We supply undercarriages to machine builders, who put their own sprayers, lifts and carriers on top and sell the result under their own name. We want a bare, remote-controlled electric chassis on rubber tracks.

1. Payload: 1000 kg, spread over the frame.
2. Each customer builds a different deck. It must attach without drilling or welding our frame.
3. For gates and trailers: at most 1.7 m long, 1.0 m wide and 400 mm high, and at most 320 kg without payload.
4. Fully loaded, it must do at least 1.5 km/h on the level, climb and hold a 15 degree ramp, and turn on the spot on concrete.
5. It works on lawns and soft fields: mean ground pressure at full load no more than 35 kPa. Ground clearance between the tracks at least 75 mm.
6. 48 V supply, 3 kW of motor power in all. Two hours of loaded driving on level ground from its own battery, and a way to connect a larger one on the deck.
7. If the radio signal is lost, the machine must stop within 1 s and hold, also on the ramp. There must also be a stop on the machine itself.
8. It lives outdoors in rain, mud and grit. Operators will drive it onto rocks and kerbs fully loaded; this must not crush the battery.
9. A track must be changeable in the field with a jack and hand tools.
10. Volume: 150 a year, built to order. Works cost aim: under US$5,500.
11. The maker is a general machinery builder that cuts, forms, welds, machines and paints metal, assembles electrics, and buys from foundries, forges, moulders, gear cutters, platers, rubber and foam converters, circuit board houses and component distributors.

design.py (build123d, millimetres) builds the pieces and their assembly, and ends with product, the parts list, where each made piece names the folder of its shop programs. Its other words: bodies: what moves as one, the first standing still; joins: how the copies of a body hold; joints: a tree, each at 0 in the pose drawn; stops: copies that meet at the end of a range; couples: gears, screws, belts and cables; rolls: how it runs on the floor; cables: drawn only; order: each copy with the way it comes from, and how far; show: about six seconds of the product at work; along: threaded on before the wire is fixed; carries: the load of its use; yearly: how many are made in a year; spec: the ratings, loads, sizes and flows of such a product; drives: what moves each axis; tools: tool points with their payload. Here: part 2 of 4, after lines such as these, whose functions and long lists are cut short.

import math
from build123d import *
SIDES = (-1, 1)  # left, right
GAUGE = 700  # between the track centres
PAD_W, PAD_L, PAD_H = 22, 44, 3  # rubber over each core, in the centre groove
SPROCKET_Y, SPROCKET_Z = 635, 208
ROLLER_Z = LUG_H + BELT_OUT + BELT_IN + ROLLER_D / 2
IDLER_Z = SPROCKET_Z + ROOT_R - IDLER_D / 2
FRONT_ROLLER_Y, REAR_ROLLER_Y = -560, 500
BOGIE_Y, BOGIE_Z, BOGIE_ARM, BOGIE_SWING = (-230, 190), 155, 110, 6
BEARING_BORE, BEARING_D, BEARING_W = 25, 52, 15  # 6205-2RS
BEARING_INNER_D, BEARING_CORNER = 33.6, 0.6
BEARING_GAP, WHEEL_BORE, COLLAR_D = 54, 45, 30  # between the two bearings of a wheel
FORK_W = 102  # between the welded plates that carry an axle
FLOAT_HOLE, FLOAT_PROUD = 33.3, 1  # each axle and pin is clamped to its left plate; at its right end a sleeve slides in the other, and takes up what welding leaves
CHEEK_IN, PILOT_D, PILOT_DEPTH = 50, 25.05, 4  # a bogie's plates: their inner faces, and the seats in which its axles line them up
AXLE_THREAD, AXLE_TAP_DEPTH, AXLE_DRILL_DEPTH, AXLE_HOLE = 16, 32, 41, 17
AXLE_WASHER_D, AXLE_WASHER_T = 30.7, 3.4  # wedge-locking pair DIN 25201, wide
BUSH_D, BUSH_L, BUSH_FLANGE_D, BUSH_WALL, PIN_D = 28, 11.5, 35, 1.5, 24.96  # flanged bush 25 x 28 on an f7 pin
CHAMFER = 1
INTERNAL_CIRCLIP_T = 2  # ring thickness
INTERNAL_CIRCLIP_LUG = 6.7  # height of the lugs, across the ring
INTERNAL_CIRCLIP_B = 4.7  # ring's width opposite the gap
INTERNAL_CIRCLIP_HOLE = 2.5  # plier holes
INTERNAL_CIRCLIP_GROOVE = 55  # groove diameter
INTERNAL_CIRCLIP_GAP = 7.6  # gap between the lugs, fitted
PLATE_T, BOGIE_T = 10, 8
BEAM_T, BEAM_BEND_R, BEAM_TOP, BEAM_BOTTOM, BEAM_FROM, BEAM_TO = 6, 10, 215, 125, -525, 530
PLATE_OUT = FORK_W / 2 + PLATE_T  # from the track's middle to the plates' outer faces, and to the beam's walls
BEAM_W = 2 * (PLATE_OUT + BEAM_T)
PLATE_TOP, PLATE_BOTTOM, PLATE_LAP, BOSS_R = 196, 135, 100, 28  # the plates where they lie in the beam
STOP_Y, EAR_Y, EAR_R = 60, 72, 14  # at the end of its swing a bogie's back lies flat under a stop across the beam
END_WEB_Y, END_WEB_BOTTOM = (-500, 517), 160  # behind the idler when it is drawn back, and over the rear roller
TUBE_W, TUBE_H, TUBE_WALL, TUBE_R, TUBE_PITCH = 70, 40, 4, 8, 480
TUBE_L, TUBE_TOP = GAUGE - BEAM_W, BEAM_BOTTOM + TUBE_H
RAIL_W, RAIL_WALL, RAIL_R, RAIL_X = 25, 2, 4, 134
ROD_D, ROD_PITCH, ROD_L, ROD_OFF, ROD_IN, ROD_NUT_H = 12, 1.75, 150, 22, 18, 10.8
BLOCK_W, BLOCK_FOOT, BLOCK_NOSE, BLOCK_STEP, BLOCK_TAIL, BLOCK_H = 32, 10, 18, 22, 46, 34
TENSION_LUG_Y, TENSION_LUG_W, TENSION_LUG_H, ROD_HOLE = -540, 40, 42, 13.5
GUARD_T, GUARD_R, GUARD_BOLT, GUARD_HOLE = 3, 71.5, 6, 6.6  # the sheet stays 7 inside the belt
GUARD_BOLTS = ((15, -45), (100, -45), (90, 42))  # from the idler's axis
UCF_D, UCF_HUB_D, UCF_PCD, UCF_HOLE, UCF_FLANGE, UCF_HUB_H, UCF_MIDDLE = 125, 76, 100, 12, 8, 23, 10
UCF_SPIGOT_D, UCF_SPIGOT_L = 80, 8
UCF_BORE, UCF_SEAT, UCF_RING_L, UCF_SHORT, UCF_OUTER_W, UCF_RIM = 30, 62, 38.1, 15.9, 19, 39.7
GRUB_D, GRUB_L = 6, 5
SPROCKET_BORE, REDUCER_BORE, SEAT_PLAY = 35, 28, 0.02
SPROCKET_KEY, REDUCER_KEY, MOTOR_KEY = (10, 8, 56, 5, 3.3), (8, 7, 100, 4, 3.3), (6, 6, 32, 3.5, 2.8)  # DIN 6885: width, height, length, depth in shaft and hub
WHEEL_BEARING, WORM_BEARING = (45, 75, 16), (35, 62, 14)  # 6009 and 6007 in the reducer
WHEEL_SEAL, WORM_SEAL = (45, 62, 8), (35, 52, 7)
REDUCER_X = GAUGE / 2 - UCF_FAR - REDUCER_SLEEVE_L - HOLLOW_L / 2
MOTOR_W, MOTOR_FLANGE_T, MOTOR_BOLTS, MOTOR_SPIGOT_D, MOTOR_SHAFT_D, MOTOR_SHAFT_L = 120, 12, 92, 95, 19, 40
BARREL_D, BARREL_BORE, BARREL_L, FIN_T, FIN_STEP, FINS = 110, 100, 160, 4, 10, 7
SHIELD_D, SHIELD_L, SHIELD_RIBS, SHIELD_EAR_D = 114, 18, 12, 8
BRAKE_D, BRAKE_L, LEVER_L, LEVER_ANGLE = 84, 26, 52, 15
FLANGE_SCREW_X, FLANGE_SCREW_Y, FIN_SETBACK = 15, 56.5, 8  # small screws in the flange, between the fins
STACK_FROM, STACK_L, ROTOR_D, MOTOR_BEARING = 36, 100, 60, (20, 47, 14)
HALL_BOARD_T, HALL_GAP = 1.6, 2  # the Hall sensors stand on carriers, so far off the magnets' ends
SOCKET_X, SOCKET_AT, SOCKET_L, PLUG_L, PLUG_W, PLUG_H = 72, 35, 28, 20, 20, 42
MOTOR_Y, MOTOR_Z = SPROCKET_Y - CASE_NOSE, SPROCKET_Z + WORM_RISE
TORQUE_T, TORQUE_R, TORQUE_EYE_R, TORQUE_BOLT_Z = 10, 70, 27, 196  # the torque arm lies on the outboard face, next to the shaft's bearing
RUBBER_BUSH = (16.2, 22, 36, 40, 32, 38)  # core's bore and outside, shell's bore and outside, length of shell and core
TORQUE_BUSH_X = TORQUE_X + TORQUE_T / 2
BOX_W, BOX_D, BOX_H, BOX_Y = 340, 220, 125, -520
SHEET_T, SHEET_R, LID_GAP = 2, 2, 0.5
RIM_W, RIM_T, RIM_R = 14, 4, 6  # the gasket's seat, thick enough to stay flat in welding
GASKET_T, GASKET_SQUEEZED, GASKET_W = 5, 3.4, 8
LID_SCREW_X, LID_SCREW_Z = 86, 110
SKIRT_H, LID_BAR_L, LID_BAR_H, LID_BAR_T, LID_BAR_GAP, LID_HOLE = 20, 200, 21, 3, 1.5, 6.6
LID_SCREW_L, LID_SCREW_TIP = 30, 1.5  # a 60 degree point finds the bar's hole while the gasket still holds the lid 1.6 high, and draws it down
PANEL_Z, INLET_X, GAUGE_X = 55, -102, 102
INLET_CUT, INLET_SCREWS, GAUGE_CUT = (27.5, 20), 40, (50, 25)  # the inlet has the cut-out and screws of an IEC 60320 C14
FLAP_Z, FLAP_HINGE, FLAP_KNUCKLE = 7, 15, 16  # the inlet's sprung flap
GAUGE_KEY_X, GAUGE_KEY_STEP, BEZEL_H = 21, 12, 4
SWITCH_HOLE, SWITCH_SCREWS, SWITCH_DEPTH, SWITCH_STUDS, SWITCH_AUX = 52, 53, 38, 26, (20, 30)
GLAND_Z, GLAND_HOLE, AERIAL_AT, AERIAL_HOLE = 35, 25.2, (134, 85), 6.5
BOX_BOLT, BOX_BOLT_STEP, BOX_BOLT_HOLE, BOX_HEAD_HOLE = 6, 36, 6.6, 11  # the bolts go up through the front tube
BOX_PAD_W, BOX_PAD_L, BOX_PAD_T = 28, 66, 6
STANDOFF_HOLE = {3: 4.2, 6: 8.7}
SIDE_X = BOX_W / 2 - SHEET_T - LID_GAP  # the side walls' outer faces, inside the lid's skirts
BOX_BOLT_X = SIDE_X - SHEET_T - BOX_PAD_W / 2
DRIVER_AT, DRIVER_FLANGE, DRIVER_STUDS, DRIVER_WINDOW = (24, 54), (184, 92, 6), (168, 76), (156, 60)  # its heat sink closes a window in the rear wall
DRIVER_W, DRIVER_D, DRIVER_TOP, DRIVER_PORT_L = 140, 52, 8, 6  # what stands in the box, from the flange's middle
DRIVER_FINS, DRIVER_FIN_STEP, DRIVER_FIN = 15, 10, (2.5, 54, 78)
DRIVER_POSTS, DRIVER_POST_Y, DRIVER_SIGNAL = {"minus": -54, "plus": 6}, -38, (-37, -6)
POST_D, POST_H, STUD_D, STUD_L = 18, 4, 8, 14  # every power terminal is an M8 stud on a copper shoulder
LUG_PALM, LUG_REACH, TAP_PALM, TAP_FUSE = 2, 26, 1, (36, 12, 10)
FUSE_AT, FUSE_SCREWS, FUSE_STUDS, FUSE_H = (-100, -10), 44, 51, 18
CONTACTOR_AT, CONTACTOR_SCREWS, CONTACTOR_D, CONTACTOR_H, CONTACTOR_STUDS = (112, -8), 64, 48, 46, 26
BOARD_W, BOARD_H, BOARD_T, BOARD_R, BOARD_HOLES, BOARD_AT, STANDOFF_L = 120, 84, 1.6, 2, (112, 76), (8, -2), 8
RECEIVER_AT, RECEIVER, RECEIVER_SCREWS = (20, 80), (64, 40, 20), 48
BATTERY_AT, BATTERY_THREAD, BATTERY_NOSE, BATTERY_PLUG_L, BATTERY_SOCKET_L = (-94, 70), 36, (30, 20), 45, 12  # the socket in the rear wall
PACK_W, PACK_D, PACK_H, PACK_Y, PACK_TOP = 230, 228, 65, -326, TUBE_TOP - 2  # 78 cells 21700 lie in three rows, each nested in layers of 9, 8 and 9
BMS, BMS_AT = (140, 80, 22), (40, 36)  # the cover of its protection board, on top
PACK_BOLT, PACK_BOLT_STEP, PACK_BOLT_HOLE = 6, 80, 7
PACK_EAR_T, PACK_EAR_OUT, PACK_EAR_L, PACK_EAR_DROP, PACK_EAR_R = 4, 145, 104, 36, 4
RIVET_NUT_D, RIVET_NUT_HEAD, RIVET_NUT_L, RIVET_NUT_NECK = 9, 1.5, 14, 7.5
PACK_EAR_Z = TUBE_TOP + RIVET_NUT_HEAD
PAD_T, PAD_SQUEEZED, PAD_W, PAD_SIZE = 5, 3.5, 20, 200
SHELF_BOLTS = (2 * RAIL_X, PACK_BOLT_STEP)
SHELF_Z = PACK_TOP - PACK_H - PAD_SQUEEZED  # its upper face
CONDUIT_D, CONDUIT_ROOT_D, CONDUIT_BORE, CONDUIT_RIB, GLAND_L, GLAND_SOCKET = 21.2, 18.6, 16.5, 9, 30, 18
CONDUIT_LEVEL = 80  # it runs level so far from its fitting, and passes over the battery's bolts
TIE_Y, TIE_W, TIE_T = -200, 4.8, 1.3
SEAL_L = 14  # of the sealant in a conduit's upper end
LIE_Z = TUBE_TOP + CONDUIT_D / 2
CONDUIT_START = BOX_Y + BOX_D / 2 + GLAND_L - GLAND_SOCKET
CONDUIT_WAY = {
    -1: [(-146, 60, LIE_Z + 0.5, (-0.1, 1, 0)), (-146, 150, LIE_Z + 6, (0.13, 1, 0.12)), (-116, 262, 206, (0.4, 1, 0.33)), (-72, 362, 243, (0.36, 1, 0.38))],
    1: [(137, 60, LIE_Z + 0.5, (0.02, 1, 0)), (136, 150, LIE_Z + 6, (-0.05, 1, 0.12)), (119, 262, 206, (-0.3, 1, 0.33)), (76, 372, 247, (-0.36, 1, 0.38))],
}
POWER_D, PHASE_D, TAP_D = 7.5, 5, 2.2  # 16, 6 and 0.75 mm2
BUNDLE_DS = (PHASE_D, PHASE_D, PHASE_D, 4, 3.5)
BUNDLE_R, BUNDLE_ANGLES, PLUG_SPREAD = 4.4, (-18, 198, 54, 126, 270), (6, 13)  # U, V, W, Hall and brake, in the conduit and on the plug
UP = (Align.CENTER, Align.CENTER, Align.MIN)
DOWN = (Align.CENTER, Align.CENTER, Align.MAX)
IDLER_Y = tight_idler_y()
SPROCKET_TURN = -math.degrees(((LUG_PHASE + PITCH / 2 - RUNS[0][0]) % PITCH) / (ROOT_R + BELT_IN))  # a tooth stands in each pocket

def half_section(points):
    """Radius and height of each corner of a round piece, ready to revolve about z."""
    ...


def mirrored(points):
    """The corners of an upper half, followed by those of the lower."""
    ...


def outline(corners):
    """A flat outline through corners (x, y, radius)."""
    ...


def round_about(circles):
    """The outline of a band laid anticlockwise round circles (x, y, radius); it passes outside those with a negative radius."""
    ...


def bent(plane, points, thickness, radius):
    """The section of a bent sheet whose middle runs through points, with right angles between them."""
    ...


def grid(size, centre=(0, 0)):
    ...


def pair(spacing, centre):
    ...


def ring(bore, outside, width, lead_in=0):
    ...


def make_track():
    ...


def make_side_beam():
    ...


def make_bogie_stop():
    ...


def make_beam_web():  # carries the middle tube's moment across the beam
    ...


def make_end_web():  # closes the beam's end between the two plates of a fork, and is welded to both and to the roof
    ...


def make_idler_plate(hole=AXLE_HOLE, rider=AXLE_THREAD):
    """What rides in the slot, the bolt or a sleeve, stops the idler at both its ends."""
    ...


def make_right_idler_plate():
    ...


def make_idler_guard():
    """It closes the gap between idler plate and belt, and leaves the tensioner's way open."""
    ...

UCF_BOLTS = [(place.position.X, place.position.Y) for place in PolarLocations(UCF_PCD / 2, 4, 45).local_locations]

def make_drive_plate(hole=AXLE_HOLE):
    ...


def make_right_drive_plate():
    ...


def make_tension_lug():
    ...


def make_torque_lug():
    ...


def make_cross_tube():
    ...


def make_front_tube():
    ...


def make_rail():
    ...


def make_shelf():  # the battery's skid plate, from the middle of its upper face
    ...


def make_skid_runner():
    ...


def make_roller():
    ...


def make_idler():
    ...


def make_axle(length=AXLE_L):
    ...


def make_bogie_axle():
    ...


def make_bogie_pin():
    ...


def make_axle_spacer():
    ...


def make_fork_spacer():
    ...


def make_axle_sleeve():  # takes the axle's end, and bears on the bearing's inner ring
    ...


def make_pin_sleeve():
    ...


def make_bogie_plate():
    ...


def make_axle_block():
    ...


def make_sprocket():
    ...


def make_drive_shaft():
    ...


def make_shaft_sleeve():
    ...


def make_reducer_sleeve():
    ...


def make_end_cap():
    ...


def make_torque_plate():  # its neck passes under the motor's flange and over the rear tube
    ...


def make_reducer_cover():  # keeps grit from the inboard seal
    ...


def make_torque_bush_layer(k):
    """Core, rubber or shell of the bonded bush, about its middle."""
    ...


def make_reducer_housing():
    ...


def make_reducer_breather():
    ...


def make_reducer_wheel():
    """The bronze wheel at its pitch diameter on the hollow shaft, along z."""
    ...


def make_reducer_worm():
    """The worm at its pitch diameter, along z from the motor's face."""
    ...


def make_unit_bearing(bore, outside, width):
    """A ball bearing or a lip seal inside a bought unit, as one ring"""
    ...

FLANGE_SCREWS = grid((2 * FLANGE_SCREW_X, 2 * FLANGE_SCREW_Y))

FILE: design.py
def make_motor_body():
    with BuildPart() as body:
        with BuildSketch():
            RectangleRounded(MOTOR_W, MOTOR_W, 10)
            with GridLocations(MOTOR_BOLTS, MOTOR_BOLTS, 2, 2):
                Circle(4.5, mode=Mode.SUBTRACT)
        extrude(amount=-MOTOR_FLANGE_T)
        with BuildSketch():
            Circle(BARREL_D / 2)
            with GridLocations(FIN_STEP, 0, FINS, 1):
                Rectangle(FIN_T, MOTOR_W)
            with GridLocations(0, FIN_STEP, 1, FINS):
                Rectangle(MOTOR_W, FIN_T)
        extrude(amount=-BARREL_L)
        with Locations(*[(x, y, -MOTOR_FLANGE_T) for x, y in FLANGE_SCREWS]):
            Box(FIN_STEP, FIN_STEP, FIN_SETBACK, align=DOWN, mode=Mode.SUBTRACT)
            Cylinder(1.5, 10, align=UP, mode=Mode.SUBTRACT)  # M3
        Cylinder(MOTOR_SPIGOT_D / 2, 3.5, align=UP)
        with Locations((SOCKET_X - 4, 0, -SOCKET_AT)):
            Box(PLUG_W + 12, PLUG_H + 4, SOCKET_L, align=DOWN)
        with Locations((SOCKET_X, 0, -SOCKET_AT - SOCKET_L)):
            Box(PLUG_W - 6, PLUG_H - 6, 12, align=UP, mode=Mode.SUBTRACT)
            with Locations((0, 0, 6)):
                Box(7, PLUG_H - 4, 5, align=UP, mode=Mode.SUBTRACT)
        with Locations((0, 0, -2 - MOTOR_BEARING[2])):
            Cylinder(BARREL_BORE / 2, BARREL_L, align=DOWN, mode=Mode.SUBTRACT)
            Cylinder(MOTOR_BEARING[1] / 2, MOTOR_BEARING[2], align=UP, mode=Mode.SUBTRACT)
        Cylinder(MOTOR_BEARING[0] / 2 + 1, 10, mode=Mode.SUBTRACT)
    return body.part


def make_motor_stator():  # stack and end windings
    stack, bore = STACK_L / 2, ROTOR_D / 2 + 0.6
    with BuildPart() as stator:
        revolve(half_section([(r, z - STACK_FROM - stack) for r, z in mirrored([(bore, stack), (bore + 3, stack), (bore + 3, stack + 14), (45, stack + 14), (45, stack), (BARREL_BORE / 2, stack)])]), Axis.Z)
    return stator.part


def make_motor_rotor():
    journal, front, back = MOTOR_BEARING[0] / 2, -2 - MOTOR_BEARING[2] - 0.1, 0.1 - BARREL_L
    with BuildPart() as rotor:
        revolve(half_section([(0, MOTOR_SHAFT_L), (MOTOR_SHAFT_D / 2 - 1, MOTOR_SHAFT_L), (MOTOR_SHAFT_D / 2, MOTOR_SHAFT_L - 1), (MOTOR_SHAFT_D / 2, 0), (journal, 0), (journal, front), (13, front),
                              (13, -STACK_FROM), (ROTOR_D / 2, -STACK_FROM), (ROTOR_D / 2, -STACK_FROM - STACK_L), (13, -STACK_FROM - STACK_L), (13, back), (journal, back),
                              (journal, -BARREL_L - SHIELD_L), (7, -BARREL_L - SHIELD_L), (7, -BARREL_L - SHIELD_L - 16), (0, -BARREL_L - SHIELD_L - 16)]), Axis.Z)
        with BuildSketch(Plane((0, MOTOR_SHAFT_D / 2 - MOTOR_KEY[3], MOTOR_SHAFT_L / 2 + 1), (0, 0, 1), (0, 1, 0))):
            SlotOverall(MOTOR_KEY[2], MOTOR_KEY[0])  # its key
        extrude(amount=MOTOR_KEY[1])
    return rotor.part


def make_hall_board():
    with BuildPart() as board:
        add(ring(34, 76, HALL_BOARD_T))
        with Locations((0, 0, HALL_BOARD_T)), PolarLocations(24, 3):
            Box(3, 4, BARREL_L - STACK_FROM - STACK_L - HALL_BOARD_T - HALL_GAP, align=UP)
    return board.part


def make_motor_shield():
    with BuildPart() as shield:
        Cylinder(SHIELD_D / 2, SHIELD_L, align=DOWN)
        fillet(shield.edges().sort_by(Axis.Z)[0], 3)
        with BuildSketch(Plane.XY.offset(-SHIELD_L)):  # pockets between its ribs
            Circle(SHIELD_D / 2 - 5)
            Circle(BRAKE_D / 2 + 1, mode=Mode.SUBTRACT)
            with PolarLocations(BRAKE_D / 2 + 5, SHIELD_RIBS):
                Rectangle(20, 5, mode=Mode.SUBTRACT)
        extrude(amount=8, mode=Mode.SUBTRACT)
        with PolarLocations(SHIELD_D / 2, SHIELD_RIBS):
            Cylinder(SHIELD_EAR_D / 2, SHIELD_L / 2, align=DOWN)  # an ear at the end of each rib
        Cylinder(MOTOR_BEARING[1] / 2, MOTOR_BEARING[2], align=DOWN, mode=Mode.SUBTRACT)
        Cylinder(MOTOR_BEARING[0] / 2 + 1, SHIELD_L, align=DOWN, mode=Mode.SUBTRACT)
    return shield.part


def make_brake_body():
    with BuildPart() as brake:
        Cylinder(BRAKE_D / 2, BRAKE_L, align=DOWN)
        chamfer(brake.edges().sort_by(Axis.Z)[0], 2)
        Cylinder(34, 7.2, align=DOWN, mode=Mode.SUBTRACT)
        Cylinder(13, 18, align=DOWN, mode=Mode.SUBTRACT)
    return brake.part


def make_brake_disc():
    with BuildPart() as disc:
        revolve(half_section([(7, 0), (12, 0), (12, -0.1), (32, -0.1), (32, -7.1), (12, -7.1), (12, -15), (7, -15)]), Axis.Z)
    return disc.part


def make_brake_lever():
    with BuildPart() as lever:
        extrude(round_about([(0, 0, 23), (LEVER_L, 0, 7)]), -5)
        with BuildSketch(Plane.XY.offset(-5)):
            RegularPolygon(7.5, 6)
        extrude(amount=-6)
        Cylinder(11, 6.5, align=DOWN)
    return lever.part


def make_motor_plug():
    with BuildPart() as plug:
        Box(PLUG_W, PLUG_H, PLUG_L, align=DOWN)
        fillet(plug.edges().filter_by(Axis.Z), 4)
        Box(PLUG_W - 6, PLUG_H - 6, 11, align=UP)
        with BuildSketch(Plane.YZ):  # its latches
            Polygon(*[(side * (PLUG_H / 2 - 3 + out), z) for side in SIDES for out, z in ((0.6, 6), (0, 10))[::side]], align=None)
        extrude(amount=3, both=True)
    return plug.part


# Control box

BEND_OUT = SHEET_R + SHEET_T
WALL_IN = BOX_D / 2 - SHEET_T  # inner faces of the front and rear walls
RIM_Z = BOX_H - SHEET_T - GASKET_SQUEEZED - RIM_T  # the rim lies on the side walls
LID_END = WALL_IN - LID_GAP
LID_SCREWS = pair(2 * LID_SCREW_X, (0, LID_SCREW_Z))
BOX_PADS = pair(2 * BOX_BOLT_X, (0, -TUBE_PITCH - BOX_Y))
BOX_BOLTS = grid((2 * BOX_BOLT_X, BOX_BOLT_STEP), (0, -TUBE_PITCH - BOX_Y))
UNIT_STUDS = [(x, y + side * step / 2) for (x, y), step in ((FUSE_AT, FUSE_SCREWS), (CONTACTOR_AT, CONTACTOR_SCREWS)) for side in SIDES]
WALL_STUDS = grid(DRIVER_STUDS, DRIVER_AT)
RECEIVER_HOLES = pair(RECEIVER_SCREWS, RECEIVER_AT)
SWITCH_HOLES = grid((SWITCH_SCREWS,) * 2, (0, PANEL_Z))
INLET_HOLES = pair(INLET_SCREWS, (INLET_X, PANEL_Z))
BOARD_SCREWS = grid(BOARD_HOLES) + [(0, side * BOARD_HOLES[1] / 2) for side in SIDES]
STANDOFFS = [(BOARD_AT[0] + x, BOARD_AT[1] + y) for x, y in BOARD_SCREWS]
FLOOR_ROUNDS = [(BOX_BOLTS, BOX_BOLT_HOLE), (UNIT_STUDS, 4), (STANDOFFS, STANDOFF_HOLE[3])]  # places and diameter
FRONT_ROUNDS = [(LID_SCREWS, STANDOFF_HOLE[6]), ([(0, PANEL_Z)], SWITCH_HOLE), (SWITCH_HOLES, 4.5), (INLET_HOLES, 3.4)]
FRONT_WINDOWS = [((INLET_X, PANEL_Z), INLET_CUT), ((GAUGE_X, PANEL_Z), GAUGE_CUT)]
REAR_ROUNDS = [(LID_SCREWS, STANDOFF_HOLE[6]), (pair(2 * RAIL_X, (0, GLAND_Z)), GLAND_HOLE), ([AERIAL_AT], AERIAL_HOLE), (WALL_STUDS, 5), ([BATTERY_AT], BATTERY_THREAD + 0.2)]
REAR_WINDOWS = [(DRIVER_AT, DRIVER_WINDOW)]


def make_box():
    """Floor, front and rear wall; the side walls and the rim are welded in."""
    y, mid = (BOX_D - SHEET_T) / 2, SHEET_T / 2
    with BuildPart() as box:
        extrude(bent(Plane.YZ, [(-y, BOX_H), (-y, mid), (y, mid), (y, BOX_H)], SHEET_T, SHEET_R), BOX_W / 2, both=True)
        fillet(box.edges().filter_by(Axis.Y).group_by(Axis.Z)[-1], BEND_OUT)
        for plane, rounds, windows in ((Plane.XY.offset(mid), FLOOR_ROUNDS, []), (Plane.XZ.offset(y), FRONT_ROUNDS, FRONT_WINDOWS), (Plane.XZ.offset(-y), REAR_ROUNDS, REAR_WINDOWS)):
            with BuildSketch(plane):
                for places, d in rounds:
                    with Locations(*places):
                        Circle(d / 2)
                for place, size in windows:
                    with Locations(place):
                        Rectangle(*size)
            extrude(amount=SHEET_T, both=True, mode=Mode.SUBTRACT)
    return box.part


def make_left_box_side():
    with BuildPart() as side:
        extrude(outline([(-WALL_IN, SHEET_T, SHEET_R), (WALL_IN, SHEET_T, SHEET_R), (WALL_IN, RIM_Z, 0), (-WALL_IN, RIM_Z, 0)]), SHEET_T)
    return side.part


def make_right_box_side():
    with BuildPart() as side:
        add(make_left_box_side())
        with Locations(*RECEIVER_HOLES):
            Cylinder(4.5 / 2, SHEET_T, align=UP, mode=Mode.SUBTRACT)
    return side.part


def rim_line(inward):
    """The rim's outline so far from its outer edge."""
    with BuildSketch() as line:
        RectangleRounded(2 * (SIDE_X - inward), 2 * (WALL_IN - inward), RIM_R)
    return line.sketch


def make_box_rim():
    with BuildPart() as rim:
        Box(2 * SIDE_X, 2 * WALL_IN, RIM_T, align=UP)
        extrude(rim_line(RIM_W), RIM_T, mode=Mode.SUBTRACT)
    return rim.part


def make_box_pad():
    with BuildPart() as pad:
        Box(BOX_PAD_W, BOX_PAD_L, BOX_PAD_T, align=UP)
        with GridLocations(0, BOX_BOLT_STEP, 1, 2):
            Cylinder(BOX_BOLT / 2, BOX_PAD_T, align=UP, mode=Mode.SUBTRACT)  # tapped
    return pad.part


def make_lid():
    x, mid = (BOX_W - SHEET_T) / 2, -SHEET_T / 2
    with BuildPart() as lid:
        extrude(bent(Plane.XZ, [(-x, -SKIRT_H), (-x, mid), (x, mid), (x, -SKIRT_H)], SHEET_T, SHEET_R), LID_END, both=True)
    return lid.part


LID_BAR_Z = BOX_H - SHEET_T - LID_BAR_H


def make_lid_bar():  # hangs inside the rim; the gasket lifts it against the lid screws, which stand in its holes as pins
    with BuildPart() as bar:
        with BuildSketch():
            add(outline([(-LID_BAR_L / 2, 0, 4), (LID_BAR_L / 2, 0, 4), (LID_BAR_L / 2, LID_BAR_H, 0), (-LID_BAR_L / 2, LID_BAR_H, 0)]))
            with Locations(*[(x, z - LID_BAR_Z + (LID_HOLE - 6) / 2) for x, z in LID_SCREWS]):
                Circle(LID_HOLE / 2, mode=Mode.SUBTRACT)
        extrude(amount=LID_BAR_T)
    return bar.part


def make_lid_gasket():  # one closed ring, at its free thickness
    with BuildPart() as gasket:
        extrude(rim_line((RIM_W - GASKET_W) / 2), GASKET_T)
        extrude(rim_line((RIM_W + GASKET_W) / 2), GASKET_T, mode=Mode.SUBTRACT)
    return gasket.part


def make_pack_pad():  # a frame
    with BuildPart() as pad:
        Box(PAD_SIZE, PAD_SIZE, PAD_T, align=UP)
        Box(PAD_SIZE - 2 * PAD_W, PAD_SIZE - 2 * PAD_W, PAD_T, align=UP, mode=Mode.SUBTRACT)
    return pad.part


def make_control_board():
    with BuildPart() as board:
        with BuildSketch():
            RectangleRounded(BOARD_W, BOARD_H, BOARD_R)
            with Locations(*BOARD_SCREWS):
                Circle(1.6, mode=Mode.SUBTRACT)
        extrude(amount=BOARD_T)
    return board.part


# Bought electrics. Panel parts have the panel's outer face at z = 0 and their body below

def make_battery_pack():  # from the underside of its ears
    top, leg = PACK_TOP - PACK_EAR_Z, (PACK_W + PACK_EAR_T) / 2
    with BuildPart() as pack:
        with Locations((0, 0, top)):
            Box(PACK_W, PACK_D, PACK_H, align=DOWN)
        fillet(pack.edges(), 5)
        for side in SIDES:
            ear = [(side * leg, -PACK_EAR_DROP), (side * leg, PACK_EAR_T / 2), (side * PACK_EAR_OUT, PACK_EAR_T / 2)]
            extrude(bent(Plane.XZ, ear, PACK_EAR_T, PACK_EAR_R), PACK_EAR_L / 2, both=True)
        with GridLocations(*SHELF_BOLTS, 2, 2):
            Cylinder(PACK_BOLT_HOLE / 2, PACK_EAR_T, align=UP, mode=Mode.SUBTRACT)
        with BuildSketch(Plane.XY.offset(top)), Locations(BMS_AT):
            RectangleRounded(*BMS[:2], 6)
        extrude(amount=BMS[2])
    return pack.part


BATTERY_KEY, BATTERY_CATCH = 4, 12


def make_battery_socket():
    nose, mouth = BATTERY_NOSE[0] / 2, BATTERY_NOSE[1]
    with BuildPart() as socket:
        revolve(half_section([(0, mouth), (nose - CHAMFER, mouth), (nose, mouth - CHAMFER), (nose, BATTERY_CATCH + 2), (nose - 1, BATTERY_CATCH + 2), (nose - 1, BATTERY_CATCH - 3),
                              (nose, BATTERY_CATCH - 3), (nose, 4), (nose + 7, 4), (nose + 7, 0), (BATTERY_THREAD / 2, 0), (BATTERY_THREAD / 2, -BATTERY_SOCKET_L), (0, -BATTERY_SOCKET_L)]), Axis.Z)
        with Locations((0, nose, 4)):
            Box(BATTERY_KEY, BATTERY_KEY, mouth - 5, align=UP)
    return socket.part


def make_battery_plug():  # in the socket's coordinates
    bore, outside = BATTERY_NOSE[0] / 2 + 0.1, BATTERY_NOSE[0] / 2 + 4
    with BuildPart() as plug:
        revolve(half_section([(bore + 0.5, 4), (outside, 4), (outside, BATTERY_PLUG_L - 3), (outside - 3, BATTERY_PLUG_L), (0, BATTERY_PLUG_L), (0, BATTERY_NOSE[1] + 0.2),
                              (bore, BATTERY_NOSE[1] + 0.2), (bore, 4.5)]), Axis.Z)
        with Locations((0, bore, 4)):
            Box(BATTERY_KEY + 0.2, BATTERY_KEY + 0.2, BATTERY_NOSE[1] - 4, align=UP, mode=Mode.SUBTRACT)
        for side in SIDES:  # its latches
            with BuildSketch(Plane.XZ):
                Polygon(*[(side * (bore + out), BATTERY_CATCH + z) for out, z in ((0.5, -3), (-0.6, 1), (-0.6, 2), (0.5, 2))[::side]], align=None)
            extrude(amount=2, both=True)
    return plug.part


def power_post():
    with BuildPart() as post:
        revolve(half_section([(0, 0), (POST_D / 2, 0), (POST_D / 2, POST_H), (STUD_D / 2, POST_H), (STUD_D / 2, POST_H + STUD_L - 0.8), (STUD_D / 2 - 0.8, POST_H + STUD_L), (0, POST_H + STUD_L)]), Axis.Z)
    return post.part


DRIVER_PORT = (DRIVER_POST_Y + 2, GLAND_Z - DRIVER_AT[1])  # U, V, W and the Hall socket at each end, level with the conduits


def make_motor_driver():  # from the middle of its flange's seat; the fins stand upright in the open air
    bottom = 1 - DRIVER_WINDOW[1] / 2
    with BuildPart() as driver:
        with BuildSketch(Plane.XZ):
            RectangleRounded(*DRIVER_FLANGE[:2], 4)
            with GridLocations(*DRIVER_STUDS, 2, 2):
                Circle(2.75, mode=Mode.SUBTRACT)
        extrude(amount=-DRIVER_FLANGE[2])
        with Locations((0, DRIVER_FLANGE[2], -DRIVER_FLANGE[1] / 2)), GridLocations(DRIVER_FIN_STEP, 0, DRIVER_FINS, 1):
            Box(*DRIVER_FIN, align=(Align.CENTER, Align.MIN, Align.MIN))
        with Locations((0, 0, bottom)):
            Box(DRIVER_W, DRIVER_D, DRIVER_TOP - bottom, align=(Align.CENTER, Align.MAX, Align.MIN))
        with Locations((0, *DRIVER_PORT)):
            Box(DRIVER_W + 2 * DRIVER_PORT_L, 28, 18)
        with Locations((DRIVER_SIGNAL[0], -DRIVER_D, DRIVER_SIGNAL[1])):
            Box(28, 4, 10)
        with Locations(*[(x, DRIVER_POST_Y, DRIVER_TOP) for x in DRIVER_POSTS.values()]):
            add(power_post())
    return driver.part


def make_fuse_holder():
    with BuildPart() as holder:
        with BuildSketch():
            SlotCenterToCenter(FUSE_SCREWS, 14, rotation=90)
            with GridLocations(0, FUSE_SCREWS, 1, 2):
                Circle(2.25, mode=Mode.SUBTRACT)
        extrude(amount=5)
        Box(FUSE_STUDS + 22, 24, FUSE_H, align=UP)
        Box(FUSE_STUDS - 24, 16, FUSE_H + 10, align=UP)
        with Locations((0, 0, FUSE_H)), GridLocations(FUSE_STUDS, 0, 2, 1):
            add(power_post())
    return holder.part


def make_contactor():
    with BuildPart() as contactor:
        with BuildSketch():
            SlotCenterToCenter(CONTACTOR_SCREWS, 14, rotation=90)
            with GridLocations(0, CONTACTOR_SCREWS, 1, 2):
                Circle(2.25, mode=Mode.SUBTRACT)
        extrude(amount=5)
        Cylinder(CONTACTOR_D / 2, CONTACTOR_H, align=UP)
        Box(2, 30, CONTACTOR_H + 10, align=UP)
        with Locations((0, 0, CONTACTOR_H)), GridLocations(CONTACTOR_STUDS, 0, 2, 1):
            add(power_post())
    return contactor.part


def stud_palm(reach, thickness):
    """A flat tongue round an M8 stud, reaching along x."""
    with BuildPart() as palm:
        extrude(outline([(-7, -6.5, 5), (reach, -6.5, 0), (reach, 6.5, 0), (-7, 6.5, 5)]), thickness)
        Cylinder(STUD_D / 2 + 0.2, thickness, align=UP, mode=Mode.SUBTRACT)
    return palm.part


def make_cable_lug():
    with BuildPart() as lug:
        add(stud_palm(POST_D / 2 + 5, LUG_PALM))
        with BuildSketch(Plane.YZ.offset(POST_D / 2 + 2)), Locations((0, POWER_D / 2 + 0.2)):
            Circle(POWER_D / 2)
        extrude(amount=LUG_REACH - POST_D / 2 - 2)
    return lug.part


def make_tap_fuse():
    with BuildPart() as fuse:
        add(stud_palm(POST_D / 2 + 5, TAP_PALM))
        with Locations((TAP_FUSE[0], 0, 0)):
            Box(TAP_FUSE[0] - POST_D / 2 - 3, *TAP_FUSE[1:], align=(Align.MAX, Align.CENTER, Align.MIN))
    return fuse.part


def make_receiver():
    with BuildPart() as receiver:
        Box(*RECEIVER, align=UP)
        fillet(receiver.edges().filter_by(Axis.Z), 3)
        with GridLocations(RECEIVER_SCREWS, 0, 2, 1):
            Cylinder(2, 8, align=UP, mode=Mode.SUBTRACT)  # M4 inserts
    return receiver.part


def make_aerial():
    with BuildPart() as aerial:
        Cylinder(5, 40, align=UP)
        fillet(aerial.edges().sort_by(Axis.Z)[-1], 3)
        Cylinder(3.175, 10, align=DOWN)  # SMA bulkhead, 1/4-36
    return aerial.part


def make_isolator_body():
    with BuildPart() as body:
        with BuildSketch(Plane.XY.offset(-SHEET_T)):
            RectangleRounded(SWITCH_SCREWS + 13, SWITCH_SCREWS + 13, 6)
            with GridLocations(SWITCH_SCREWS, SWITCH_SCREWS, 2, 2):
                Circle(2, mode=Mode.SUBTRACT)  # M4 inserts
        extrude(amount=-8)
        with Locations((0, 0, -SHEET_T)):
            Cylinder(26, SWITCH_DEPTH, align=DOWN)
            Cylinder(SWITCH_HOLE / 2 - 0.3, SHEET_T + 1, align=UP)
        with Locations(Pos(0, 0, -SHEET_T - SWITCH_DEPTH) * Rot(180, 0, 0)), GridLocations(SWITCH_STUDS, 0, 2, 1):
            add(power_post())
        with Locations((0, SWITCH_AUX[1], -SHEET_T - SWITCH_DEPTH)):
            Box(SWITCH_AUX[0], 14, SWITCH_AUX[0], align=UP)  # the auxiliary contact
        Cylinder(6.05, 40, mode=Mode.SUBTRACT)
        with Locations((0, 0, -17)):
            Cylinder(15.1, 4.2, mode=Mode.SUBTRACT)  # room for the contact cam
    return body.part


def make_isolator_bezel():
    with BuildPart() as bezel:
        add(ring(SWITCH_HOLE - 10, SWITCH_HOLE - 0.6, BEZEL_H))
        chamfer(bezel.edges().group_by(Axis.Z)[-1].sort_by(SortBy.RADIUS)[-1], CHAMFER)
    return bezel.part


def make_isolator_knob():
    skirt = BEZEL_H + 1.1
    with BuildPart() as knob:
        for z, width, height in ((8, 24, 44), (34, 22, 28)):
            with BuildSketch(Plane.XY.offset(z)):
                SlotOverall(height, width, rotation=90)
        loft()
        fillet(knob.edges().group_by(Axis.Z)[-1], 3)
        revolve(half_section([(0, -19), (15, -19), (15, -15), (6, -15), (6, skirt), (24, skirt), (24, skirt + 4), (22, 14), (14, 17), (0, 17)]), Axis.Z)
    return knob.part


def make_inlet():
    with BuildPart() as inlet:
        with BuildSketch():
            add(round_about([(-INLET_SCREWS / 2, 0, 5), (-13.5, -10, 2), (13.5, -10, 2), (INLET_SCREWS / 2, 0, 5), (13.5, 10, 2), (-13.5, 10, 2)]))
        extrude(amount=3)
        Box(INLET_CUT[0] - 0.4, INLET_CUT[1] - 0.4, 16, align=DOWN)
        Box(INLET_CUT[0] + 1.5, INLET_CUT[1] + 1, FLAP_Z, align=UP)
        with Locations((0, FLAP_HINGE, 0)):  # the ears of the flap's hinge
            Box(FLAP_KNUCKLE + 6, 8, FLAP_Z + 3.5, align=UP)
            with Locations((0, 0, FLAP_Z)):
                Box(FLAP_KNUCKLE + 0.2, 8, 7, mode=Mode.SUBTRACT)
                Cylinder(1.3, FLAP_KNUCKLE + 6, rotation=(0, 90, 0), mode=Mode.SUBTRACT)
        with BuildSketch(Plane.XY.offset(FLAP_Z)):
            Polygon((-12.3, -8.3), (12.3, -8.3), (12.3, 3.3), (7.3, 8.3), (-7.3, 8.3), (-12.3, 3.3), align=None)
        extrude(amount=-13.5 - FLAP_Z, mode=Mode.SUBTRACT)
        with Locations((-7, -2, -14), (7, -2, -14), Pos(0, 2, -14) * Rot(0, 0, 90)):  # the middle pin lies across, so that no mains lead goes in
            Box(2, 4, 15.5, align=UP)
        with Locations((-7, -2, -16), (7, -2, -16)):
            Box(0.8, 6.3, 8, align=DOWN)
        with Locations((0, 0, 3)), GridLocations(INLET_SCREWS, 0, 2, 1):
            CounterSinkHole(1.7, 3.36, counter_sink_angle=90)
    return inlet.part


def make_inlet_flap():  # from its hinge
    half, foot, top, neck = INLET_CUT[0] / 2 + 1.5, -FLAP_HINGE - INLET_CUT[1] / 2 - 3, INLET_CUT[1] / 2 + 0.5 - FLAP_HINGE, FLAP_KNUCKLE / 2
    with BuildPart() as flap:
        extrude(outline([(-half, foot, 3), (half, foot, 3), (half, top, 3), (neck, top, 0), (neck, 0, 0), (-neck, 0, 0), (-neck, top, 0), (-half, top, 3)]), 2.5)
        Cylinder(3, FLAP_KNUCKLE, rotation=(0, 90, 0))
        Cylinder(1.25, FLAP_KNUCKLE + 6, rotation=(0, 90, 0))
    return flap.part

def make_voltage_gauge():
    with BuildPart() as gauge:
        Box(GAUGE_CUT[0] + 5, GAUGE_CUT[1] + 4, 2.5, align=UP)
        Box(GAUGE_CUT[0] - 0.2, GAUGE_CUT[1] - 0.2, 18, align=DOWN)
        with Locations((-4, 0, 2.5)):
            Box(36, 17, 1, align=DOWN, mode=Mode.SUBTRACT)
        with Locations((GAUGE_KEY_X, 0, 2.5)), GridLocations(0, GAUGE_KEY_STEP, 1, 2):
            Cylinder(2.5, 2.5, align=DOWN, mode=Mode.SUBTRACT)  # for its keys
            with Locations((0, 0, -1.5)):
                Cylinder(3.2, 1, align=DOWN, mode=Mode.SUBTRACT)  # their collars lie behind the front
        for side in SIDES:  # its snaps
            with BuildSketch(Plane.XZ):
                edge = side * GAUGE_CUT[0] / 2
                Polygon((edge - side * 0.5, -SHEET_T), (edge + side * 0.6, -SHEET_T), (edge - side * 0.5, -SHEET_T - 7), align=None)
            extrude(amount=4, both=True)
    return gauge.part


def make_gauge_key():
    with BuildPart() as key:
        Cylinder(2.5, 4, align=UP)
        fillet(key.edges().sort_by(Axis.Z)[-1], 0.8)
        Cylinder(3.2, 1, align=UP)
    return key.part


def make_gauge_window():
    with BuildPart() as window:
        Box(36, 17, 0.8, align=UP)
    return window.part


def make_conduit_fitting():
    with BuildPart() as fitting:
        with BuildSketch():
            RegularPolygon(15, 6, major_radius=False)
        extrude(amount=7)
        Cylinder(14, GLAND_L, align=UP)
        Cylinder(12.5, 10, align=DOWN)  # M25 x 1.5
        Cylinder(9, 2 * GLAND_L, mode=Mode.SUBTRACT)
        with Locations((0, 0, GLAND_L)):
            Cylinder(CONDUIT_D / 2, GLAND_SOCKET, align=DOWN, mode=Mode.SUBTRACT)
        claw = GLAND_L - GLAND_SOCKET + 1.5 * CONDUIT_RIB  # catches behind the second rib
        revolve(half_section([(CONDUIT_D / 2, claw - 2.4), (CONDUIT_D / 2 - 0.6, claw - 2), (CONDUIT_D / 2, claw + 1)]), Axis.Z)
    return fitting.part


def conduit_line(side):
    x, z = side * RAIL_X, TUBE_TOP + GLAND_Z
    way = [(x, CONDUIT_START, z, (0, 1, 0)), (x, CONDUIT_START + CONDUIT_LEVEL, z, (0, 1, 0)), (x, TIE_Y - 30, LIE_Z, (0, 1, 0)), (x, TIE_Y + 30, LIE_Z, (0, 1, 0)), *CONDUIT_WAY[side]]
    return Spline(*[p[:3] for p in way], tangents=[Vector(p[3]).normalized() for p in way], mode=Mode.PRIVATE)


def along_conduit(line, k, steps):
    return Plane(line @ (k / steps), Vector(0, 0, 1).cross(line % (k / steps)), line % (k / steps))


def make_conduit(side):
    line = conduit_line(side)
    steps = 2 * round(line.length / CONDUIT_RIB)
    planes = [along_conduit(line, k, steps) for k in range(steps + 1)]
    with BuildPart() as conduit:
        add(Solid.make_loft([Wire.make_circle((CONDUIT_ROOT_D if k % 2 else CONDUIT_D) / 2, p) for k, p in enumerate(planes)], ruled=True))
        bore = [planes[0].offset(-1), *planes[4:-3:4], planes[-1].offset(1)]
        add(Solid.make_loft([Wire.make_circle(CONDUIT_BORE / 2, p) for p in bore], ruled=True), mode=Mode.SUBTRACT)
    return conduit.part


def make_conduit_seal():  # keeps water out of the conduit and grips the cables
    with BuildPart() as seal:
        Cylinder(CONDUIT_BORE / 2 - 0.1, SEAL_L)
        for angle, d in zip(BUNDLE_ANGLES, BUNDLE_DS):
            with PolarLocations(BUNDLE_R, 1, angle):
                Cylinder(d / 2, SEAL_L, mode=Mode.SUBTRACT)
    return seal.part


def make_cable_tie(aside=0.0, lift=0.0):  # round a rail, and a conduit that lies so far aside and above it
    corner, low = RAIL_W / 2 - RAIL_R, RAIL_R - RAIL_W
    corners = [(x, y) for x, y in ((-corner, -RAIL_R), (-corner, low), (corner, low), (corner, -RAIL_R)) if y == low or x * aside <= 0]
    with BuildPart() as tie:
        for more, mode in ((TIE_T, Mode.ADD), (0, Mode.SUBTRACT)):
            extrude(round_about([(aside, CONDUIT_D / 2 + lift, CONDUIT_D / 2 + lift / 2 + more), *[(x, y, RAIL_R + more) for x, y in corners]]), TIE_W / 2, both=True, mode=mode)
        with Locations((0, -RAIL_W - 3.3)):
            Box(8, 5.6, 7.9)
    return tie.part


def make_rear_tie(side):
    x, _, z, _ = CONDUIT_WAY[side][0]
    return make_cable_tie(x - side * RAIL_X, z - LIE_Z)


# Standard parts

def make_bearing_inner_ring():
    return ring(BEARING_BORE, BEARING_INNER_D, BEARING_W, BEARING_CORNER)


def make_bearing_outer_ring():
    """With its balls and seals."""
    land, half = WHEEL_BORE / 2 - 0.5, BEARING_W / 2
    with BuildPart() as outer:
        revolve(half_section([(r, z + half) for r, z in mirrored([(BEARING_INNER_D / 2 + 0.03, half - 0.5), (land, half - 0.5), (land, half),
                                                                  (BEARING_D / 2 - BEARING_CORNER, half), (BEARING_D / 2, half - BEARING_CORNER)])]), Axis.Z)
    return outer.part


def make_internal_circlip_ring():
    outer = INTERNAL_CIRCLIP_GROOVE / 2  # it presses on the groove's floor
    reach, across = outer - INTERNAL_CIRCLIP_LUG + INTERNAL_CIRCLIP_HOLE, INTERNAL_CIRCLIP_GAP / 2 + INTERNAL_CIRCLIP_HOLE  # a plier hole from the middle of the ring, and of the gap
    turn = math.asin(across / reach)
    with BuildPart() as ring:
        with BuildSketch() as flat:
            Circle(outer + INTERNAL_CIRCLIP_B)
            with Locations((0, -0.2 * INTERNAL_CIRCLIP_B)):
                Circle(outer - 0.8 * INTERNAL_CIRCLIP_B, mode=Mode.SUBTRACT)  # off centre: the ring thins towards its lugs
            with Locations(Location((0, 0, 0), (0, 0, math.degrees(turn)))):
                with Locations((-INTERNAL_CIRCLIP_GAP / 4, -outer)):
                    Rectangle(2 * INTERNAL_CIRCLIP_HOLE + INTERNAL_CIRCLIP_GAP / 2, 2 * INTERNAL_CIRCLIP_LUG)
            mirror(about=Plane.YZ)
            Circle(outer, mode=Mode.INTERSECT)
            Rectangle(INTERNAL_CIRCLIP_GAP, 2 * outer, align=(Align.CENTER, Align.MAX), mode=Mode.SUBTRACT)
            fillet(flat.vertices(), 0.2 * INTERNAL_CIRCLIP_B)
            with Locations(*[(side * across, -reach * math.cos(turn)) for side in (-1, 1)]):
                Circle(INTERNAL_CIRCLIP_HOLE / 2, mode=Mode.SUBTRACT)  # for the pliers
        extrude(amount=INTERNAL_CIRCLIP_T)
    return ring.part


def make_bogie_bush():
    with BuildPart() as bush:
        revolve(half_section([(12.5, BUSH_WALL), (BUSH_FLANGE_D / 2, BUSH_WALL), (BUSH_FLANGE_D / 2, 0), (BUSH_D / 2, 0), (BUSH_D / 2, BUSH_WALL - BUSH_L), (12.5, BUSH_WALL - BUSH_L)]), Axis.Z)
    return bush.part


def make_flange_bearing_housing():
    spigot, hub = UCF_SPIGOT_D / 2, UCF_HUB_D / 2
    with BuildPart() as housing:
        revolve(half_section([(0, -UCF_SPIGOT_L), (spigot - CHAMFER, -UCF_SPIGOT_L), (spigot, CHAMFER - UCF_SPIGOT_L), (spigot, 0), (UCF_D / 2, 0), (UCF_D / 2, UCF_FLANGE),
                              (hub, UCF_FLANGE), (hub - 2, UCF_HUB_H), (0, UCF_HUB_H)]), Axis.Z)
        with Locations(Pos(0, 0, (UCF_FLANGE + UCF_HUB_H) / 2 + 1) * Rot(-90, 0, 0)):  # the grease nipple
            Cylinder(3.5, hub + 4, align=UP)
            Cylinder(2.2, hub + 8, align=UP)
        with Locations((0, 0, UCF_MIDDLE)):
            Sphere(UCF_SEAT / 2 + 0.05, mode=Mode.SUBTRACT)  # the insert swivels in this seat
        Cylinder(UCF_SEAT / 2 - 2, 2 * UCF_HUB_H, mode=Mode.SUBTRACT)
        with Locations(*UCF_BOLTS):
            Cylinder(UCF_HOLE / 2, 3 * UCF_FLANGE, mode=Mode.SUBTRACT)
    return housing.part


def make_flange_bearing_outer_ring():
    with BuildPart() as outer:
        Sphere(UCF_SEAT / 2)
        Cylinder(UCF_SEAT, UCF_OUTER_W, mode=Mode.INTERSECT)
        Cylinder(UCF_RIM / 2 + 0.05, UCF_OUTER_W, mode=Mode.SUBTRACT)
    return outer.part


GRUB_SEATS = [Pos(0, 0, UCF_RING_L - 5) * Rot(0, 0, turn) * Pos((UCF_BORE - SEAT_PLAY) / 2 + GRUB_L, 0, 0) * Rot(0, 90, 0) for turn in (30, 150)]


def make_flange_bearing_inner_ring():
    with BuildPart() as inner:
        add(ring(UCF_BORE, UCF_RIM, UCF_RING_L, BEARING_CORNER))
        with Locations(*GRUB_SEATS):
            Cylinder(GRUB_D / 2, 2 * GRUB_L, align=DOWN, mode=Mode.SUBTRACT)
    return inner.part


def make_grub_screw():
    with BuildPart() as screw:
        revolve(half_section([(0, 0), *shank(GRUB_D, GRUB_L)]), Axis.Z)
        with BuildSketch():
            RegularPolygon(GRUB_D / 4, 6, major_radius=False)
        extrude(amount=-2, mode=Mode.SUBTRACT)
    return screw.part


def make_key(width, height, length, *_):
    with BuildPart() as key:
        with BuildSketch():
            SlotOverall(length, width)
        extrude(amount=height)
        chamfer(key.edges().filter_by(Axis.Z, reverse=True), 0.4)
    return key.part


def hexagon(flats, height, z=0.0):
    with BuildPart() as head:
        with BuildSketch(Plane.XY.offset(z)):
            RegularPolygon(flats / 2, 6, major_radius=False)
        extrude(amount=height)
        with Locations((0, 0, z)):
            Cone(0.475 * flats + 1.732 * height, 0.475 * flats, height, align=UP, mode=Mode.INTERSECT)
    return head.part


def shank(d, length):
    return [(d / 2, 0), (d / 2, 0.1 * d - length), (0.4 * d, -length), (0, -length)]


def make_hexagon_bolt(d, length):
    flats, height = {16: (24, 10)}[d]
    with BuildPart() as bolt:
        add(hexagon(flats, height))
        revolve(half_section([(0, 0), *shank(d, length)]), Axis.Z)
    return bolt.part


def make_flange_bolt(d, length):
    flats, height, flange, edge = {6: (10, 6.6, 14.2, 1.1), 8: (13, 8.1, 18, 1.2), 10: (15, 9.2, 22.3, 1.5)}[d]
    with BuildPart() as bolt:
        add(hexagon(flats, height))
        revolve(half_section([(0, 2 * edge), (flats / 2 - 0.5, 2 * edge), (flange / 2, edge), (flange / 2, 0), *shank(d, length)]), Axis.Z)
    return bolt.part


def make_socket_screw(d, length, head, height, key, sunk=False):
    with BuildPart() as screw:
        corners = [(0, 0), (head / 2, 0), (d / 2, -height), *shank(d, length)[1:]] if sunk else [(0, height), (head / 2, height), (head / 2, 0), *shank(d, length)]
        revolve(half_section(corners), Axis.Z)
        with BuildSketch(Plane.XY.offset(0 if sunk else height)):
            RegularPolygon(key / 2, 6, major_radius=False)
        extrude(amount=-0.55 * height, mode=Mode.SUBTRACT)
    return screw.part


def make_pan_screw(d, length, tip=0.0):
    head, height = {4: (8, 3.1), 6: (12, 4.6)}[d]
    stem = [(d / 2, 0), (d / 2, (d - tip) / 2 / math.tan(math.radians(30)) - length), (tip / 2, -length), (0, -length)] if tip else shank(d, length)
    with BuildPart() as screw:
        revolve(half_section([(0, height), (0.3 * head, height), (head / 2, 0.45 * height), (head / 2, 0), *stem]), Axis.Z)
        with Locations((0, 0, height)):
            for turn in (0, 90):
                Box(d, 0.2 * d, 0.6 * height, rotation=(0, 0, turn), align=DOWN, mode=Mode.SUBTRACT)
    return screw.part


def make_nut(d, flats, height, collar=0.0):
    with BuildPart() as nut:
        add(hexagon(flats, height))
        if collar:
            Cylinder(0.47 * flats, height + collar, align=UP)
        Cylinder(d / 2, height + collar, align=UP, mode=Mode.SUBTRACT)
    return nut.part


def make_flange_nut():
    with BuildPart() as nut:
        add(hexagon(13, STUD_D))
        revolve(half_section([(0, 0), (8.95, 0), (8.95, 1.2), (6.4, 2.3), (0, 2.3)]), Axis.Z)
        Cylinder(STUD_D / 2, STUD_D, align=UP, mode=Mode.SUBTRACT)
    return nut.part


def make_rivet_nut():
    """Its neck is swaged out into the hole; the collar that it folds behind the wall is left off"""
    body, bore = RIVET_NUT_D / 2, PACK_BOLT / 2
    with BuildPart() as nut:
        revolve(half_section([(3.6, RIVET_NUT_HEAD), (6.5, RIVET_NUT_HEAD), (6.5, 0), (body, 0), (body, 0.4 - RIVET_NUT_L), (body - 0.4, -RIVET_NUT_L), (bore, -RIVET_NUT_L),
                              (bore, -RIVET_NUT_NECK), (3.6, -RIVET_NUT_NECK)]), Axis.Z)
    return nut.part


def make_rod(d, length, align=DOWN):
    with BuildPart() as rod:
        Cylinder(d / 2, length, align=align)
    return rod.part


# Places

def across(x, y, z, way=1):
    """A piece's z along way * x, its y up."""
    return Plane((x, y, z), (0, way, 0), (way, 0, 0)).location


def lengthwise(x, y, z, way=1, turn=1):
    """A piece's z along way * y, its x along turn * x."""
    return Plane((x, y, z), (turn, 0, 0), (0, way, 0)).location


def both_ends(places, reach, proud=0):
    """On each axis, a place at either side of the track's middle, facing away from it; the right one stands further out by proud."""
    return [across(x + way * reach + proud * (way > 0), y, z, way) for x, y, z in places for way in SIDES]


def plates(places, way):
    """The left (way -1) or the right plate of each fork."""
    return [across(x + way * (FORK_W + PLATE_T) / 2 - PLATE_T / 2, y, z) for x, y, z in places]


def one_end(places, reach, way):
    return [across(x + way * reach, y, z, way) for x, y, z in places]


def each_track(*places):
    return [(side * GAUGE / 2, y, z) for side in SIDES for y, z in places]


def on_shaft(side, z):
    return across(side * GAUGE / 2, SPROCKET_Y, SPROCKET_Z, side) * Rot(0, 0, side * SPROCKET_TURN) * Pos(0, 0, z)


def on_motor(side, z=0.0):
    return lengthwise(side * REDUCER_X, MOTOR_Y + z, MOTOR_Z, 1, -side)


def in_box(x, y, z):
    return Pos(x, BOX_Y + y, TUBE_TOP + z)


def on_panel(x, z, out=0.0, way=-1):
    """On the box's front wall, or with way = 1 on its rear wall."""
    return lengthwise(x, BOX_Y + way * (BOX_D / 2 + out), TUBE_TOP + z, way)


def on_right_wall(y, z, inward):
    return Plane((SIDE_X - inward, BOX_Y + y, TUBE_TOP + z), (0, -1, 0), (-1, 0, 0)).location


BOGIE_ROLLERS = [(y + way * BOGIE_ARM, ROLLER_Z) for y in BOGIE_Y for way in SIDES]
ROLLERS = each_track((FRONT_ROLLER_Y, ROLLER_Z), *BOGIE_ROLLERS, (REAR_ROLLER_Y, ROLLER_Z))
IDLERS = each_track((IDLER_Y, IDLER_Z))
SPROCKETS = each_track((SPROCKET_Y, SPROCKET_Z))
BOGIES = each_track(*[(y, BOGIE_Z) for y in BOGIE_Y])
WHEELS = ROLLERS + IDLERS
FORKED = [(x, y, z) for x, y, z in WHEELS if (y, z) not in BOGIE_ROLLERS]  # the wheels between welded plates
ROCKING = [at for at in ROLLERS if at not in FORKED]
BOLT_SEATS = [place for at in ROLLERS for place in (both_ends([at], PLATE_OUT, FLOAT_PROUD) if at in FORKED else both_ends([at], CHEEK_IN + BOGIE_T))]
IDLER_SEATS, PIN_SEATS = both_ends(IDLERS, PLATE_OUT + BLOCK_FOOT, FLOAT_PROUD), both_ends(BOGIES, BEAM_W / 2, FLOAT_PROUD)
GUARD_SEATS = both_ends([(x, y + along, z + rise) for x, y, z in IDLERS for along, rise in GUARD_BOLTS], PLATE_OUT + GUARD_T)
LUGS = [(x + way * (PLATE_OUT + ROD_OFF), way) for x, _, _ in IDLERS for way in SIDES]
RODS = [(x + FLOAT_PROUD * (way > 0), way) for x, way in LUGS]
FLANGE_BEARINGS = both_ends(SPROCKETS, PLATE_OUT)
REDUCERS = [Pos(side * REDUCER_X, SPROCKET_Y, SPROCKET_Z) for side in SIDES]
TORQUE_BUSHES = [across(side * TORQUE_BUSH_X, TUBE_PITCH, TORQUE_BOLT_Z, -side) for side in SIDES]
PACK, DRIVER, BATTERY_SOCKET = Pos(0, PACK_Y, PACK_EAR_Z), in_box(DRIVER_AT[0], BOX_D / 2, DRIVER_AT[1]), on_panel(*BATTERY_AT, 0, 1)
FLAP = on_panel(INLET_X, PANEL_Z + FLAP_HINGE, FLAP_Z)
FLIP = Rot(180, 0, 0)

# The power terminals: each stud's shoulder in its unit's own coordinates, the unit's place, and the way in which the lug points, as an angle about the stud
POSTS = {
    "Fuse holder": [Pos(side * FUSE_STUDS / 2, 0, FUSE_H + POST_H) for side in SIDES],
    "Isolator body": [Pos(side * SWITCH_STUDS / 2, 0, -SHEET_T - SWITCH_DEPTH - POST_H) * FLIP for side in SIDES],
    "Contactor": [Pos(side * CONTACTOR_STUDS / 2, 0, CONTACTOR_H + POST_H) for side in SIDES],
    "Motor driver": [Pos(x, DRIVER_POST_Y, DRIVER_TOP + POST_H) for x in DRIVER_POSTS.values()],
}
UNITS = {"Fuse holder": in_box(*FUSE_AT, SHEET_T), "Isolator body": on_panel(0, PANEL_Z), "Contactor": in_box(*CONTACTOR_AT, SHEET_T), "Motor driver": DRIVER}
LUG_WAYS = {"fuse out": -90, "fuse in": 90, "isolator in": 180, "isolator out": 0, "contactor out": 180, "contactor in": -90, "driver minus": -90, "driver plus": -90}
TAP_WAYS = {"contactor in": 90, "driver minus": 0, "contactor out": 90}
STUDS = dict(zip(LUG_WAYS, [UNITS[unit] * post for unit, posts in POSTS.items() for post in posts]))
CABLE_LUGS = {name: STUDS[name] * Rot(0, 0, way) for name, way in LUG_WAYS.items()}
TAP_FUSES = {name: STUDS[name] * Pos(0, 0, LUG_PALM) * Rot(0, 0, way) for name, way in TAP_WAYS.items()}

if __name__ == "__main__":
    track, beam, tube, rail, runner = make_track(), make_side_beam(), make_cross_tube(), make_rail(), make_skid_runner()
    idler_plate, drive_plate, tension_lug, torque_lug = make_idler_plate(), make_drive_plate(), make_tension_lug(), make_torque_lug()
    roller, idler, axle, spacer, circlip = make_roller(), make_idler(), make_axle(), make_axle_spacer(), make_internal_circlip_ring()
    inner_ring, outer_ring = make_bearing_inner_ring(), make_bearing_outer_ring()
    bogie_plate, bogie_pin, bush, block = make_bogie_plate(), make_bogie_pin(), make_bogie_bush(), make_axle_block()
    stop, web, end_web, right_idler_plate, right_drive_plate = make_bogie_stop(), make_beam_web(), make_end_web(), make_right_idler_plate(), make_right_drive_plate()
    bogie_axle, fork_spacer, axle_sleeve, pin_sleeve = make_bogie_axle(), make_fork_spacer(), make_axle_sleeve(), make_pin_sleeve()
    axle_bolt, idler_bolt, washer = make_hexagon_bolt(AXLE_THREAD, 35), make_hexagon_bolt(AXLE_THREAD, 45), ring(AXLE_HOLE, AXLE_WASHER_D, AXLE_WASHER_T)
    rod, rod_nut = make_rod(ROD_D, ROD_L), make_nut(ROD_D, 18, ROD_NUT_H)
    guard, guard_bolt = make_idler_guard(), make_flange_bolt(GUARD_BOLT, 12)
    sprocket, shaft, sleeve, cap, torque_plate = make_sprocket(), make_drive_shaft(), make_shaft_sleeve(), make_end_cap(), make_torque_plate()
    sprocket_key, reducer_key, reducer_sleeve, cover = make_key(*SPROCKET_KEY), make_key(*REDUCER_KEY), make_reducer_sleeve(), make_reducer_cover()
    bush_core, bush_rubber, bush_shell, torque_bolt = *map(make_torque_bush_layer, range(3)), make_hexagon_bolt(AXLE_THREAD, 60)
    ucf_housing, ucf_outer, ucf_inner, grub = make_flange_bearing_housing(), make_flange_bearing_outer_ring(), make_flange_bearing_inner_ring(), make_grub_screw()
    m10_long, m10_short, m8, m6 = make_flange_bolt(10, 25), make_flange_bolt(10, 20), make_flange_bolt(8, 20), make_socket_screw(BOX_BOLT, 12, 10, 6, 5)
    case, wheel, worm, breather = make_reducer_housing(), make_reducer_wheel(), make_reducer_worm(), make_reducer_breather()
    wheel_bearing, worm_bearing, wheel_seal, worm_seal = (make_unit_bearing(*sizes) for sizes in (WHEEL_BEARING, WORM_BEARING, WHEEL_SEAL, WORM_SEAL))
    body, stator, rotor, hall, shield, motor_bearing = make_motor_body(), make_motor_stator(), make_motor_rotor(), make_hall_board(), make_motor_shield(), make_unit_bearing(*MOTOR_BEARING)
    brake, disc, lever, plug, motor_screw = make_brake_body(), make_brake_disc(), make_brake_lever(), make_motor_plug(), make_socket_screw(8, 25, 13, 8, 6)
    box_pad, lid_bar, fitting, seal, tie = make_box_pad(), make_lid_bar(), make_conduit_fitting(), make_conduit_seal(), make_cable_tie()
    lid_screw, m4_screw, board_screw, inlet_screw = make_pan_screw(6, LID_SCREW_L, LID_SCREW_TIP), make_pan_screw(4, 8), make_socket_screw(3, 6, 5.5, 3, 2.5), make_socket_screw(3, 10, 6.72, 1.86, 2, sunk=True)
    lid_standoff, standoff = ring(6, STANDOFF_HOLE[6], SHEET_T + RIM_W), ring(3, STANDOFF_HOLE[3], STANDOFF_L)
    m5_stud, m4_stud, rivet_nut, pack_bolt, gauge_key = make_rod(5, 18, UP), make_rod(4, 15, UP), make_rivet_nut(), make_flange_bolt(PACK_BOLT, 25), make_gauge_key()
    cable_lug, tap_fuse, stud_nut = make_cable_lug(), make_tap_fuse(), make_flange_nut()
    m5_nut, m4_nut, m3_nut, fitting_nut, aerial_nut = make_nut(5, 8, 4.7, 1.5), make_nut(4, 7, 3.2, 1.8), make_nut(3, 5.5, 2.4, 1.6), make_nut(25, 32, 6), make_nut(6.35, 8, 2)
    on_bolt = Pos(0, 0, AXLE_WASHER_T)
    assembly = Compound(children=[
        *[Pos(side * GAUGE / 2, 0, 0) * beam for side in SIDES],  # Side beam
        *[lengthwise(x, y + way * STOP_Y + PLATE_T / 2, z + BOSS_R, -1) * stop for x, y, z in BOGIES for way in SIDES],  # Bogie stop
        *[lengthwise(side * GAUGE / 2, PLATE_T / 2, BEAM_BOTTOM, -1) * web for side in SIDES],  # Beam web
        *[lengthwise(side * GAUGE / 2, y + PLATE_T / 2, END_WEB_BOTTOM, -1) * end_web for side in SIDES for y in END_WEB_Y],  # End web
        *[place * idler_plate for place in plates(IDLERS, -1)],  # Idler plate
        *[place * right_idler_plate for place in plates(IDLERS, 1)],  # Right idler plate
        *[place * drive_plate for place in plates(SPROCKETS, -1)],  # Drive plate
        *[place * right_drive_plate for place in plates(SPROCKETS, 1)],  # Right drive plate
        *[lengthwise(x, TENSION_LUG_Y, IDLER_Z, 1, way) * tension_lug for x, way in LUGS],  # Tension lug
        Pos(0, -TUBE_PITCH, TUBE_TOP - TUBE_H / 2) * make_front_tube(),  # Front tube-1
        *[Pos(0, y, TUBE_TOP - TUBE_H / 2) * tube for y in (0, TUBE_PITCH)],  # Cross tube
        *[Pos(x, y, TUBE_TOP - RAIL_W / 2) * Rot(0, 180 * (y < 0), 90) * rail for x, y in grid((2 * RAIL_X, TUBE_PITCH))],  # Rail
        *[across(side * RAIL_X - PLATE_T / 2, -TUBE_PITCH / 2, BEAM_BOTTOM) * runner for side in SIDES],  # Skid runner
        Pos(0, PACK_Y, SHELF_Z) * make_shelf(),  # Shelf-1
        *[across(side * (TORQUE_BUSH_X + RUBBER_BUSH[5] / 2), TUBE_PITCH, TORQUE_BOLT_Z, side) * torque_lug for side in SIDES],  # Torque lug
        *[Pos(side * GAUGE / 2, 0, 0) * track for side in SIDES],  # Rubber track
        *[across(*at) * roller for at in ROLLERS],  # Roller
        *[across(*at) * idler for at in IDLERS],  # Idler
        *[across(*at) * axle for at in FORKED],  # Axle
        *[across(*at) * bogie_axle for at in ROCKING],  # Bogie axle
        *[place * inner_ring for place in both_ends(WHEELS, BEARING_GAP / 2)],  # Bearing inner ring
        *[place * outer_ring for place in both_ends(WHEELS, BEARING_GAP / 2)],  # Bearing outer ring
